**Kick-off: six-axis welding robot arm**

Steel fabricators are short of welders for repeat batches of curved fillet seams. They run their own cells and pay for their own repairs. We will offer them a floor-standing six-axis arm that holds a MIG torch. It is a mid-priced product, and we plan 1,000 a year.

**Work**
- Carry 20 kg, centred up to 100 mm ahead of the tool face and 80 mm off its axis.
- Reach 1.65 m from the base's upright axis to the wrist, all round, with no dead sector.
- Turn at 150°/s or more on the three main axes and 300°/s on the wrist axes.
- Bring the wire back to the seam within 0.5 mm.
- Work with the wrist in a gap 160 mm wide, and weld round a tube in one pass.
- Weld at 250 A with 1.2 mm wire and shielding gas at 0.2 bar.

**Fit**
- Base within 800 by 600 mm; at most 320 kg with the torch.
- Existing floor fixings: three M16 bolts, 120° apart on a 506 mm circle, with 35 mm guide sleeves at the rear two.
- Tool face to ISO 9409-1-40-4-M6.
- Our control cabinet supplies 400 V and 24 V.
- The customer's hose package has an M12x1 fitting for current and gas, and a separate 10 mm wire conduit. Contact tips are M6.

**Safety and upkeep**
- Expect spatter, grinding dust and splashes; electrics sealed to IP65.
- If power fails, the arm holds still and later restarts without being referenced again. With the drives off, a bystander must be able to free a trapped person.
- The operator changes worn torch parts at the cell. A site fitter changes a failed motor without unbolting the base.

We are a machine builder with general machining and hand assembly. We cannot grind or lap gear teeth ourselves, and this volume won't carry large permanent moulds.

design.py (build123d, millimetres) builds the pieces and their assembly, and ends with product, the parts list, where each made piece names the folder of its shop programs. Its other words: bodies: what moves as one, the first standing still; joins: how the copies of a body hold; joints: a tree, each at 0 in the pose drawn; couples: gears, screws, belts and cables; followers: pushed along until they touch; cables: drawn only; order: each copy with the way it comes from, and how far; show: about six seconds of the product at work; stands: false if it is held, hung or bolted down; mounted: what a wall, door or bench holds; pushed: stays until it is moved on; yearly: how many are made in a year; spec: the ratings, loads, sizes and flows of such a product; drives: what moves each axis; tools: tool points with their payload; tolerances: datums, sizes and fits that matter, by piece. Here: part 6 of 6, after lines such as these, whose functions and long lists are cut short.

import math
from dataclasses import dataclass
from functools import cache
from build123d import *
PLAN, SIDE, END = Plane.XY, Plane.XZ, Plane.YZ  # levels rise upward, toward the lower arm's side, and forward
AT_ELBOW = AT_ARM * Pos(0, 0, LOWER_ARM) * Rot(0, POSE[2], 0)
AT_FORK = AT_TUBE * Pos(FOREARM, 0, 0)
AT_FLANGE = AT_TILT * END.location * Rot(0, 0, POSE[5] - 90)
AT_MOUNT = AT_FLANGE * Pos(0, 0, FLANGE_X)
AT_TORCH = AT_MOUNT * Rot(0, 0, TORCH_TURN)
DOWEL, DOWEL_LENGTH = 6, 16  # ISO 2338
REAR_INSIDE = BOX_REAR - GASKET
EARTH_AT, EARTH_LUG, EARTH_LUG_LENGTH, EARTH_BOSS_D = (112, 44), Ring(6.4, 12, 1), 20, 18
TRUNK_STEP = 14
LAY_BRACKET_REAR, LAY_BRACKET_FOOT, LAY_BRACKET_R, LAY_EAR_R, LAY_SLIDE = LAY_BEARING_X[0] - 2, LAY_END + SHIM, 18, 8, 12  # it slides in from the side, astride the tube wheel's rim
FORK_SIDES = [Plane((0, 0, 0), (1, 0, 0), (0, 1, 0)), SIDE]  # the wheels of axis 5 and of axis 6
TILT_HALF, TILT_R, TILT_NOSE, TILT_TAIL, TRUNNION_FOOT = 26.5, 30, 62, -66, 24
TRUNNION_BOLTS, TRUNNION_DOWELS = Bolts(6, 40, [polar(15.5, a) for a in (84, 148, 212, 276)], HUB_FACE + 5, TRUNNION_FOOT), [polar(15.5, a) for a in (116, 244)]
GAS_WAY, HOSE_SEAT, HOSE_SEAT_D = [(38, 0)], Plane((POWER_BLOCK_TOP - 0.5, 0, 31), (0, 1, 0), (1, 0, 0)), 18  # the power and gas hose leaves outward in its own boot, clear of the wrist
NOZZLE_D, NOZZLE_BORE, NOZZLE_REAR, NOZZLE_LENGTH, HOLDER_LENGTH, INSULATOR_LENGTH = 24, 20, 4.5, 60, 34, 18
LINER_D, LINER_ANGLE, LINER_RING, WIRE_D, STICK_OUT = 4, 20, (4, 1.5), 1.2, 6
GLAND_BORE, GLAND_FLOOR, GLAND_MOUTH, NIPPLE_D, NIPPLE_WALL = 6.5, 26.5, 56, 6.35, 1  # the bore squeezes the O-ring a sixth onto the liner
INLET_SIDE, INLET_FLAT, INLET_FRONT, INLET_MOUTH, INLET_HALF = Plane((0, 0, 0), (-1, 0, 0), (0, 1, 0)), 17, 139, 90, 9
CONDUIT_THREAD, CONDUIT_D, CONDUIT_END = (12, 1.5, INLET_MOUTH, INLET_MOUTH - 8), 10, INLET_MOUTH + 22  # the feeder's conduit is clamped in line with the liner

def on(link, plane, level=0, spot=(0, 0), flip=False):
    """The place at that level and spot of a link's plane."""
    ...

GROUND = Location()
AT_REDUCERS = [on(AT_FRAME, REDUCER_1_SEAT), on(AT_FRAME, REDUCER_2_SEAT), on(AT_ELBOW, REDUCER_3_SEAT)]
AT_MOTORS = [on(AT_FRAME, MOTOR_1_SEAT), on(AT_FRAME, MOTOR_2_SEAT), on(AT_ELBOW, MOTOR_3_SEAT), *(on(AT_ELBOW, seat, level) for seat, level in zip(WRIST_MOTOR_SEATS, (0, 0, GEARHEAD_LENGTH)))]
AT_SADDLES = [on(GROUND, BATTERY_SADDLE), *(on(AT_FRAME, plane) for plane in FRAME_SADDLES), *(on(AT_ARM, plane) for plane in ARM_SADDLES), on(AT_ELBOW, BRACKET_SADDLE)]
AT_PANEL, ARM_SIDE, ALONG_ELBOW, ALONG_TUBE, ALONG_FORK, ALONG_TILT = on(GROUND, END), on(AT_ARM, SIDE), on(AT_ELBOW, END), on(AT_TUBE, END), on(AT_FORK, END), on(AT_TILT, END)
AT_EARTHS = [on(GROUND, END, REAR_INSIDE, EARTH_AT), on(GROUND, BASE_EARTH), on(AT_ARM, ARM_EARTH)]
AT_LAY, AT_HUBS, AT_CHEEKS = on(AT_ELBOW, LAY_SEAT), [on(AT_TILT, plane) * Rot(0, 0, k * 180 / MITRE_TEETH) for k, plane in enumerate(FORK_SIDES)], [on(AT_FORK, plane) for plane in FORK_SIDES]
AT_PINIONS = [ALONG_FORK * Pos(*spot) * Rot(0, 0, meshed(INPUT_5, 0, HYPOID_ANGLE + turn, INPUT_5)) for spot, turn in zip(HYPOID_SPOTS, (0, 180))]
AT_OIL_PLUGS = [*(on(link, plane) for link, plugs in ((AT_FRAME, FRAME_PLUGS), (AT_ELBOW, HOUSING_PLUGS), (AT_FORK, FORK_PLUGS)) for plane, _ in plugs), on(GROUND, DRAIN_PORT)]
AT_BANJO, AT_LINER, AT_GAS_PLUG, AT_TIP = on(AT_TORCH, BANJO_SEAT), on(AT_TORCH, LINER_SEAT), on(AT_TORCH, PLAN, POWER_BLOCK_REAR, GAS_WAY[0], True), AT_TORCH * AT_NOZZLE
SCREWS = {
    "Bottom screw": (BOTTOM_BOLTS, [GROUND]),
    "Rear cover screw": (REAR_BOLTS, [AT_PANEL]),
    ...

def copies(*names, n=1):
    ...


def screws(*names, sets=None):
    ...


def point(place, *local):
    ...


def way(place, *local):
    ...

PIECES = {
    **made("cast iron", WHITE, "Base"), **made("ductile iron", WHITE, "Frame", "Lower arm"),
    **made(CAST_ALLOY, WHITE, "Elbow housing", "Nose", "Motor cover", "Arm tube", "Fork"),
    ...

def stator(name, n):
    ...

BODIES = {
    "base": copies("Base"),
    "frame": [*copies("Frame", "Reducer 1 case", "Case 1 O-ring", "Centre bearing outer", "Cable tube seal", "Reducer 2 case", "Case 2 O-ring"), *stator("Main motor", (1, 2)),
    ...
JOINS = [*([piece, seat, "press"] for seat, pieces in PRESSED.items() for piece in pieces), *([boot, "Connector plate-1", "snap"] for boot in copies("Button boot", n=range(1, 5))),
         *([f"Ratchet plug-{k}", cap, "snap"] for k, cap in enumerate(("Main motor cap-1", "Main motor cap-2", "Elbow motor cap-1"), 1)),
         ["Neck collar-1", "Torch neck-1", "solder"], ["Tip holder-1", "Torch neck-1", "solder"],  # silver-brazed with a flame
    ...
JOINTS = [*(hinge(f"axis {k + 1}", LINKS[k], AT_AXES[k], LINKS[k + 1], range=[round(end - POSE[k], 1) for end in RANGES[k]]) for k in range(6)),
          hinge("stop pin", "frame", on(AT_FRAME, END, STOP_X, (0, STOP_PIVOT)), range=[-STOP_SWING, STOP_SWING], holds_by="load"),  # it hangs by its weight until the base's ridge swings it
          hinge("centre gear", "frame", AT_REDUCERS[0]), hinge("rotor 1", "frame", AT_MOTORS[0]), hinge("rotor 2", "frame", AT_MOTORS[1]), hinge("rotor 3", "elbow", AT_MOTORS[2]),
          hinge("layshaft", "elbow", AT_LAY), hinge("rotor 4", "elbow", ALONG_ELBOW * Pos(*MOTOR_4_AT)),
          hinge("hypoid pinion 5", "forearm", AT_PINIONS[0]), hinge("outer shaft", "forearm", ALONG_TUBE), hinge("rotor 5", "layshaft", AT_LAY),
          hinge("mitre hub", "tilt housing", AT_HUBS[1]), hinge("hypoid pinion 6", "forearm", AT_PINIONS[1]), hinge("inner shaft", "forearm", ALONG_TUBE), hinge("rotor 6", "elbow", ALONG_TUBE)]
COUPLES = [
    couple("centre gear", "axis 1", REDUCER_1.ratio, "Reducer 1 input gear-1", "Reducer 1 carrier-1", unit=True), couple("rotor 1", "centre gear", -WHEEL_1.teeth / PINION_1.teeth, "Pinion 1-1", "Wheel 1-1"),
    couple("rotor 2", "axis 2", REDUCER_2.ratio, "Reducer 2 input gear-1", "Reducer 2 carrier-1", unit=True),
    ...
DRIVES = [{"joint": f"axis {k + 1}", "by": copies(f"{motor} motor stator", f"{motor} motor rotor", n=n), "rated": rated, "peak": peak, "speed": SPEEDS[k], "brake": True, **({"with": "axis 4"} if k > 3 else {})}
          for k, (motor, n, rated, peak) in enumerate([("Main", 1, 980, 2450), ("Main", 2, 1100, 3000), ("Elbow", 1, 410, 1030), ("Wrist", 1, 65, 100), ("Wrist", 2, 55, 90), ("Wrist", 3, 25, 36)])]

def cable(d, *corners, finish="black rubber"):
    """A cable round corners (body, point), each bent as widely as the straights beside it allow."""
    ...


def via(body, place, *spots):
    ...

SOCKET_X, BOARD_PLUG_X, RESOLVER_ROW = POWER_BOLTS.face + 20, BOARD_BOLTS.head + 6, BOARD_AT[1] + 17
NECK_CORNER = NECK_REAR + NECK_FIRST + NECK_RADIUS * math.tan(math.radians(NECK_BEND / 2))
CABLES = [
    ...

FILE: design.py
    cable(4, *via("base", GROUND, (SOCKET_X, 4, 46), (-350, 4, 46), (-350, 66, EARTH_AT[1]), *((REAR_INSIDE + 3.2, y, EARTH_AT[1]) for y in (66, EARTH_AT[0] - EARTH_LUG_LENGTH))), finish="green plastic"),
    cable(4, *via("base", GROUND, (SOCKET_X, -2, 46), (-340, -2, 46), (-340, 50, 40)), *via("base", AT_EARTHS[1], (-42, 0, 36), (-42, 0, 3.2), (-EARTH_LUG_LENGTH, 0, 3.2)), finish="green plastic"),
    cable(4, *via("lower arm", AT_EARTHS[2], (-55, TRUNK_STEP, 39), (-45, 0, 3.2), (-EARTH_LUG_LENGTH, 0, 3.2)), finish="green plastic"),  # the first power trunk's earth core
    cable(LINER_D, *via("flange", AT_LINER, (0, 0, CONDUIT_END), (0, 0, GLAND_FLOOR - 12), (0, 0, 0)), *via("flange", AT_TORCH, (0, 0, NECK_CORNER)), *via("flange", AT_TIP, (0, 0, HOLDER_LENGTH - 7)), finish="black plastic"),  # the wire's liner
    cable(WIRE_D, *via("flange", AT_TIP, (0, 0, HOLDER_LENGTH - 7), (0, 0, NOZZLE_LENGTH + STICK_OUT)), finish="copper"),
    *(cable(3, *via("base", GROUND, *((BOARD_PLUG_X + out, y, RESOLVER_ROW + up) for out, y in ((0, header), (10, header), (10, end)))))
      for header, up, end in ((-51, 2, 2), (-11, -2, 2), (27, 0, 17)))]  # the signal trunk's tails to the headers of resolvers 3, 4 and 6

# ================================================================ product: order of assembly
def put(names, place=None, travel=0):
    """Brings copies in along a place's z axis: from above it if the travel is positive."""
    names = [names if names[0] == "@" or names[-2] == "-" else f"{names}-1"] if isinstance(names, str) else names
    return {"put": names, **({"from": way(place, 0, 0, travel), "travel": abs(travel)} if travel else {})}


def by_path(names, place, *moves):
    """Brings copies in by straight moves, which are listed from their seat outward."""
    return {"put": names, "path": [[round(Vector(move).length * v, 4) for v in way(place, *move)] for move in moves]}


def screwed(name, n=1, travel=0):
    bolts, places = SCREWS[name]
    return put(screws(name, sets=[n]), places[n - 1], bolts.way * (travel or bolts.length + 10))


def group(name, place, travel, *steps):
    return [{"group": name, "steps": list(steps)}, put(f"@{name}", place, travel)]


def rings(name, n=1):
    return copies(f"{name} bearing inner", f"{name} bearing outer", n=n)


def motor_steps(k, name, n, seat, travel, *on_shaft):
    place, large = AT_MOTORS[k - 1], k < 3
    plugs = copies("Large power plug", "Large resolver plug", n=k) if large else copies("Small power plug", "Small resolver plug", n=k - 2)
    return [*group(f"motor {k}", place, travel, put([*stator(name, n), f"{name} rotor-{n}"]), *([screwed("End cap screw", n)] if large else []), *([put(f"Ratchet plug-{k}", place, 20)] if k < 4 else []), put(plugs, place, -25), put(f"{seat} O-ring-{n}", place, -40), *on_shaft),
            screwed("Gearhead screw") if k == 6 else screwed(f"{seat} screw", n)]


def reducer_steps(k, *more):
    place = AT_REDUCERS[k - 1]
    return [*group(f"reducer {k}", place, -110, put(copies(f"Reducer {k} case", f"Reducer {k} carrier")), put(f"Case {k} O-ring", place, 90),
                   put(f"Carrier {k} O-ring", place, -10), *more), screwed(f"Case {k} screw")]


def saddled(n):
    place = AT_SADDLES[n - 1]
    return [*(put([half], place, 20) for half in copies("Saddle liner", n=(2 * n - 3, 2 * n - 2))), put(f"Cable saddle-{n}", place, 30), screwed("Saddle screw", n)]


def buffered(name):
    return [step for n, place in enumerate(SCREWS[f"{name} screw"][1], 1)
            for step in (*group(f"{name.lower()} {n}", place, 15, put(f"{name} plate-{n}"), put(f"{name}-{n}", place, 10)), screwed(f"{name} screw", n, 30))]


def earthed(n, travel):
    return [put(f"Earth terminal-{n}", AT_EARTHS[n - 1], travel), screwed("Earth screw", n, travel + 10)]


def stoppered(*ports):
    return [put(copies(name, n=n), AT_OIL_PLUGS[n - 1], 20) for n in ports for name in ("Sealing ring", "Oil plug")]


def pinion_steps(k):
    """The needle bearing goes in behind the pinion's head, pressed by a tube over the shank."""
    place = AT_PINIONS[k - 1]
    return [*group(f"hypoid pinion {k + 4}", place, -150, put(f"Hypoid pinion {k + 4}"), put(f"Pinion needle bearing-{k}", place, -120), put(f"Pinion shim-{k}", place, -55)),
            *(put(rings("Pinion", n), place, -55) for n in (2 * k - 1, 2 * k)), put(f"Pinion nip shim-{k}", place, -40)]


def offset_gear_steps(k):
    place = AT_PINIONS[k - 1]
    return [put(f"Pinion spacer-{k}", place, -40), by_path([f"Offset gear key-{k}"], place, (4, 0, 0), (0, 0, -30)), put(f"Offset gear-{k}", place, -30), put(f"Offset gear washer-{k}", place, -10), screwed("Offset gear screw", k)]


CENTRE_GEAR_STEPS = [put("Reducer 1 input gear"), put("Wheel 1", GROUND, 40), screwed("Wheel 1 screw"), put(rings("Centre"), GROUND, 20)]
TILT_STEPS = [
    put("Tilt housing"), put("Wrist seal-3", AT_HUBS[1], 10),
    *group("flange", AT_FLANGE, 70, put("Tool flange"), *group("retainer", AT_FLANGE, -70, put("Bearing retainer"), put("Flange seal", AT_FLANGE, 10)), put("Flange shim-1", AT_FLANGE, -60),
           put(rings("Flange", 1), AT_FLANGE, -60), put("Flange preload shim", AT_FLANGE, -40), put("Mitre gear key", on(AT_FLANGE, END), 10), put("Bearing spacer", AT_FLANGE, -40),
           *group("mitre gear", AT_FLANGE, -40, put(rings("Flange", 2)), put("Flange shim-2", AT_FLANGE, -10), put("Mitre gear", AT_FLANGE, -30)), put("Mitre gear washer", AT_FLANGE, -10), screwed("Mitre gear screw")),
    screwed("Retainer screw")]
WRIST_STEPS = [
    put("Fork"), put(rings("Small"), ALONG_FORK, -45), *pinion_steps(1), *pinion_steps(2), put("Thrust plate", ALONG_FORK, -45), screwed("Thrust plate screw", travel=50),
    *offset_gear_steps(2), *offset_gear_steps(1), put(copies("Fork dowel", n=(1, 2)), ALONG_FORK, -20),
    *(put(f"Wrist seal-{k}", AT_CHEEKS[k - 1], 45) for k in (1, 2)),
    *group("tilt housing", ALONG_FORK, 140, *TILT_STEPS),
    # Each tilt bearing is pressed onto its hub first; the fork is warmed to 60 C, so that the outer rings slide in and the balls take no pressing force
    *group("trunnion", AT_HUBS[0], 115, put("Trunnion"), put(rings("Tilt", 1), AT_HUBS[0], -90)), screwed("Trunnion screw"), put(copies("Trunnion dowel", n=(1, 2)), AT_HUBS[0], 45), put("Axle shim", AT_HUBS[1], 40),
    *group("mitre hub", AT_HUBS[1], 60, put("Mitre hub"), put(rings("Tilt", 2), AT_HUBS[1], -30), put(rings("Axle", 1), AT_HUBS[1], 35), put(rings("Axle", 2), AT_HUBS[1], 30)), put("End washer", AT_HUBS[1], 35), screwed("Axle screw", travel=40),
    *(step for k, place in enumerate(AT_CHEEKS, 1) for step in (put(f"Hypoid shim-{k}", place, 30), put(f"Hypoid wheel {k + 4}", place, 30), screwed("Hypoid screw", k), put(f"Wrist cover-{k}", place, 20),
                                                                screwed("Wrist cover screw", k), *stoppered(k + 8)))]
LAYSHAFT_STEPS = [
    put("Layshaft"), put(rings("Layshaft", 1), AT_LAY, -25), put(rings("Layshaft", 2), AT_LAY, 15), put("Layshaft bracket", AT_LAY, -50), put("Layshaft wheel", AT_LAY, -20), put("Layshaft shim", AT_LAY, 10)]
FOREARM_STEPS = [
    put("Arm tube"), put("Arm tube O-ring", ALONG_TUBE, -10), put("Spindle", ALONG_TUBE, -20), screwed("Arm tube screw"),
    *group("nose", ALONG_TUBE, -140, put("Nose"), put(rings("Front taper"), ALONG_TUBE, 55), put("Spindle seal", ALONG_TUBE, 20)),  # a tube through the nose's rear bore presses the cone onto the spindle
    put(rings("Rear taper"), ALONG_TUBE, -50), put("Locknut", ALONG_TUBE, -30), put(rings("Shaft", 1), ALONG_TUBE, -20), put("Tube wheel", ALONG_TUBE, -20), screwed("Tube wheel screw"),
    *group("outer shaft", ALONG_TUBE, 520, put("Outer shaft"), put(rings("Shaft", 2), ALONG_TUBE, 45)), put("Rear shaft seal", ALONG_TUBE, -45), put("Front shaft seal", ALONG_TUBE, 30), put("Centre gear 5", ALONG_TUBE, 20),
    {"group": "layshaft", "steps": LAYSHAFT_STEPS}, by_path(["@layshaft"], AT_LAY, (LAY_SLIDE, 0, 0), (0, 0, -60)), screwed("Layshaft bracket screw", travel=65), put("Wheel 5", ALONG_TUBE, -40),
    put("Inner shaft seal-1", ALONG_TUBE, -20), put("Inner shaft seal-2", ALONG_TUBE, -20),
    *group("inner shaft", ALONG_TUBE, 570, put("Inner shaft"), put("Thrust washer", ALONG_TUBE, 30), put("Centre gear 6", ALONG_TUBE, 30)), put("Coupling pin", on(ALONG_TUBE, END), 25)]
UPPER_ARM_STEPS = [
    put("Elbow housing"), put(copies("Nose dowel", n=(1, 2)), ALONG_ELBOW, 20), *buffered("Elbow damper"),
    *group("forearm", ALONG_ELBOW, 70, *FOREARM_STEPS), screwed("Nose screw", travel=55),
    *motor_steps(4, "Wrist motor", 1, "Bulkhead", 200, put("Pinion 4", ALONG_ELBOW, 30)), *motor_steps(5, "Wrist motor", 2, "Bulkhead", 200, put("Pinion 5", ALONG_ELBOW, 30)),
    *motor_steps(6, "Wrist motor", 3, "Bulkhead", 200, put("Gearhead sun", ALONG_ELBOW, 30), put(copies("Gearhead case", "Gearhead carrier"), ALONG_ELBOW, 40), put("Bulkhead O-ring-4", ALONG_ELBOW, 30),
                 put("Coupling", ALONG_ELBOW, 30)), *group("wrist", ALONG_ELBOW, 50, *WRIST_STEPS),
    *(by_path(copies("Fork screw", n=pair), AT_FORK, (-40, 0, 0), (0, 0, 40 * side)) for pair, side in (((1, 2), 1), ((3, 4), -1))),
    *reducer_steps(3), *motor_steps(3, "Elbow motor", 1, "Elbow flange", 210, put("Reducer 3 input gear", AT_MOTORS[2], -30), screwed("Input 3 screw")),
    put("Junction gasket", AT_ELBOW, -30), put("Junction box", AT_ELBOW, -30), screwed("Junction box screw"), put("Harness bracket", on(AT_ELBOW, SIDE), 40), screwed("Bracket screw"),
    put("Cover gasket", ALONG_ELBOW, -70), put("Motor cover", ALONG_ELBOW, -70), screwed("Cover screw", travel=80),
    *stoppered(5, 6, 7, 8)]
PANEL_STEPS = [
    put("Connector plate"), put("Power socket", AT_PANEL, -30), screwed("Power socket screw"), put("Signal socket", AT_PANEL, -30), screwed("Signal socket screw"),
    put(copies("Button boot", n=range(1, 5)), AT_PANEL, -20), put("Button guard", AT_PANEL, -20), screwed("Button guard screw"), put(copies("Plate post", n=range(1, 7)), AT_PANEL, 10), put("Brake board", AT_PANEL, 20),
    put(copies("Board post", n=range(1, 7)), AT_PANEL, 10), put("Measuring board", AT_PANEL, 20), screwed("Board screw")]
TORCH_STEPS = [
    put("Torch body"), *group("conductor", AT_TORCH, 120, put("Conductor"), put("Neck pin", AT_BANJO, -15)), put("Inlet boss", on(AT_TORCH, INLET_SIDE), 15),
    put("Liner O-ring", AT_LINER, 70), put("Liner nipple", AT_LINER, 70), put("Conduit coupling", AT_LINER, 15), put("Banjo O-ring", AT_BANJO, 20),
    *group("power block", AT_BANJO, 20, put("Power block"), put(["Sealing ring-13"], AT_GAS_PLUG, 10), put("Gas plug", AT_GAS_PLUG, 20), put("Block insulator", AT_BANJO, -20)),
    put(["Sealing ring-12"], AT_BANJO, 10), put("Banjo bolt", AT_BANJO, 50), put("Terminal shroud", AT_BANJO, 40), screwed("Shroud screw"),
    *group("neck", AT_TORCH, 30, put("Torch neck"), put("Neck collar", AT_TORCH, -30), put("Tip holder", AT_TIP, 15),
           *({**put(name), "along": "Torch neck-1"} for name in ("Neck sleeve", "Hand nut", "Nut shell")), put("Neck O-ring", AT_TORCH, -20)),
    put("Contact tip", AT_TIP, 15), *group("nozzle", AT_TIP, 65, put("Gas nozzle"), put("Nozzle insulator", AT_TIP, -25))]
ORDER = [
    put("Base"),
    *group("turntable", GROUND, 70, put("Frame"), put("Cable tube seal", GROUND, -110), *reducer_steps(1, *group("centre gear", GROUND, 30, *CENTRE_GEAR_STEPS)),
           put("Stop pin", GROUND, -60), screwed("Stop pin screw"), put("Stop sleeve", GROUND, -75)),
    screwed("Carrier 1 screw"), *group("cable tube", GROUND, -290, put("Cable tube"), put("Cable tube O-ring", GROUND, 170)), screwed("Cable tube screw"),
    put("Drain fitting-1", GROUND, -130), by_path(["Drain fitting-2"], GROUND, (0, -80, 0), (0, 0, -70)), {**put("Drain hose"), "in_place": "threaded"}, *stoppered(11),
    *motor_steps(1, "Main motor", 1, "Main flange", 110, put("Pinion 1", GROUND, -40), put("Pinion washer", GROUND, -70), screwed("Pinion screw", travel=85)),
    *reducer_steps(2), *motor_steps(2, "Main motor", 2, "Main flange", 90, put("Reducer 2 input gear", AT_MOTORS[1], -40), screwed("Input 2 screw")),
    *stoppered(1, 2, 3, 4),
    *group("lower arm", ARM_SIDE, 50, put("Lower arm"), put(copies("Core hole cap", n=(1, 2)), ARM_SIDE, -20), *buffered("Damper"), *earthed(3, 80)),
    screwed("Carrier 2 screw"), *group("upper arm", ARM_SIDE, -50, *UPPER_ARM_STEPS), screwed("Carrier 3 screw"),
    put("Shoulder cover", ARM_SIDE, 20), screwed("Shoulder cover screw"), put("Cable guard", ARM_SIDE, 20), screwed("Guard screw"),
    *(step for n in range(2, 7) for step in saddled(n)),
    by_path(copies("Harness grommet"), GROUND, (-40, 0, 0), (0, 0, 30), (-130, 0, 0)), *earthed(2, 130), put("Rear gasket", AT_PANEL, -10),
    *group("rear cover", AT_PANEL, -40, put("Rear cover"), put("Battery", AT_PANEL, 20), *group("battery saddle", AT_PANEL, 25, put("Cable saddle"), put("Battery pad", AT_PANEL, -25)),
           screwed("Saddle screw"), *earthed(1, 10)),
    screwed("Rear cover screw"), put("Plate gasket", AT_PANEL, -10), *group("connector plate", AT_PANEL, -45, *PANEL_STEPS), screwed("Connector plate screw"),
    put("Bottom gasket", GROUND, -30), put("Bottom plate", GROUND, -30), screwed("Bottom screw"),
    *group("torch mount", AT_MOUNT, 20, put("Torch mount"), put("Tool dowel", AT_MOUNT, -15)), screwed("Tool screw", travel=65), *group("torch", AT_TORCH, 55, *TORCH_STEPS), screwed("Torch lock screw"),
    put("Fixture plate", GROUND, -50), *group("workpiece", END.location, 300, put("Work plate"), put("Work web", GROUND, 20))]

WELD_PATH = [(0, -1.7, 1.1, -7, -1.7, 8), (0.2, -3.4, 2.3, -13, -3.4, 17), (1.1, -4.5, 2.8, -18, -5, 25), (2.6, -4.8, 2.4, -23, -6.3, 33),
             (3.7, -4.7, 1.7, -27, -8, 42), (4.5, -5.1, 1.6, -30, -10.2, 50), (4.9, -5.9, 1.9, -34, -12.5, 58), (4.9, -6.9, 2.6, -37, -15.2, 66)]
RETURN_PATH = [((5, -15, -2, -37, -15, 66), 0.5), ((-50, -25, -22, 75, 105, -120), 1.4), ((0, -10, -3, 0, 0, 0), 1.3), ((0, 0, 0, 0, 0, 0), 0.5)]
SHOW = [{"move": {f"axis {k}": angle for k, angle in enumerate(pose, 1)}, "seconds": seconds, "steady": pose in WELD_PATH} for pose, seconds in [*((pose, 0.4) for pose in WELD_PATH), *RETURN_PATH]]

# Both dowels of axis 5 are tight in both pieces: their holes are reamed in one holding, and each piece is gauged
TOLERANCES = {name: {"features": [{"at": point(plane.location, *spot, TRUNNION_FOOT + side * DOWEL_LENGTH / 4), "size": "H6", "position": 0.012} for spot in TRUNNION_DOWELS]}
              for name, plane, side in (("Trunnion", PLAN, 1), ("Tilt housing", FORK_SIDES[0], -1))}

product = {
    "name": "Six-axis welding robot, 20 kg, 1.65 m",
    "yearly": 1000,
    "pieces": PIECES,
    "bodies": BODIES,
    "joins": JOINS,
    "joints": JOINTS,
    "couples": COUPLES,
    "followers": [{"joint": "stop pin", "between": ["Stop sleeve-1", "Base-1"], "pushed": True}],
    "drives": DRIVES,
    "tools": [{"on": "Tool flange-1", "at": point(AT_MOUNT), "payload_kg": 20}],
    "cables": CABLES,
    "order": ORDER,
    "tolerances": TOLERANCES,
    "show": SHOW,
    "stands": False,
    "mounted": ["Base-1"],
    "spec": {"grams": 273000, "volts": 400,  # the robot's 272 kg and 1 kg of torch
             "flows": [{"of": "shielding gas", "bar": 0.2, "in": point(on(AT_TORCH, HOSE_SEAT, -3)), "out": point(AT_TIP, 5.5, 0, NOZZLE_LENGTH - 3), "bore": 2}]},
}
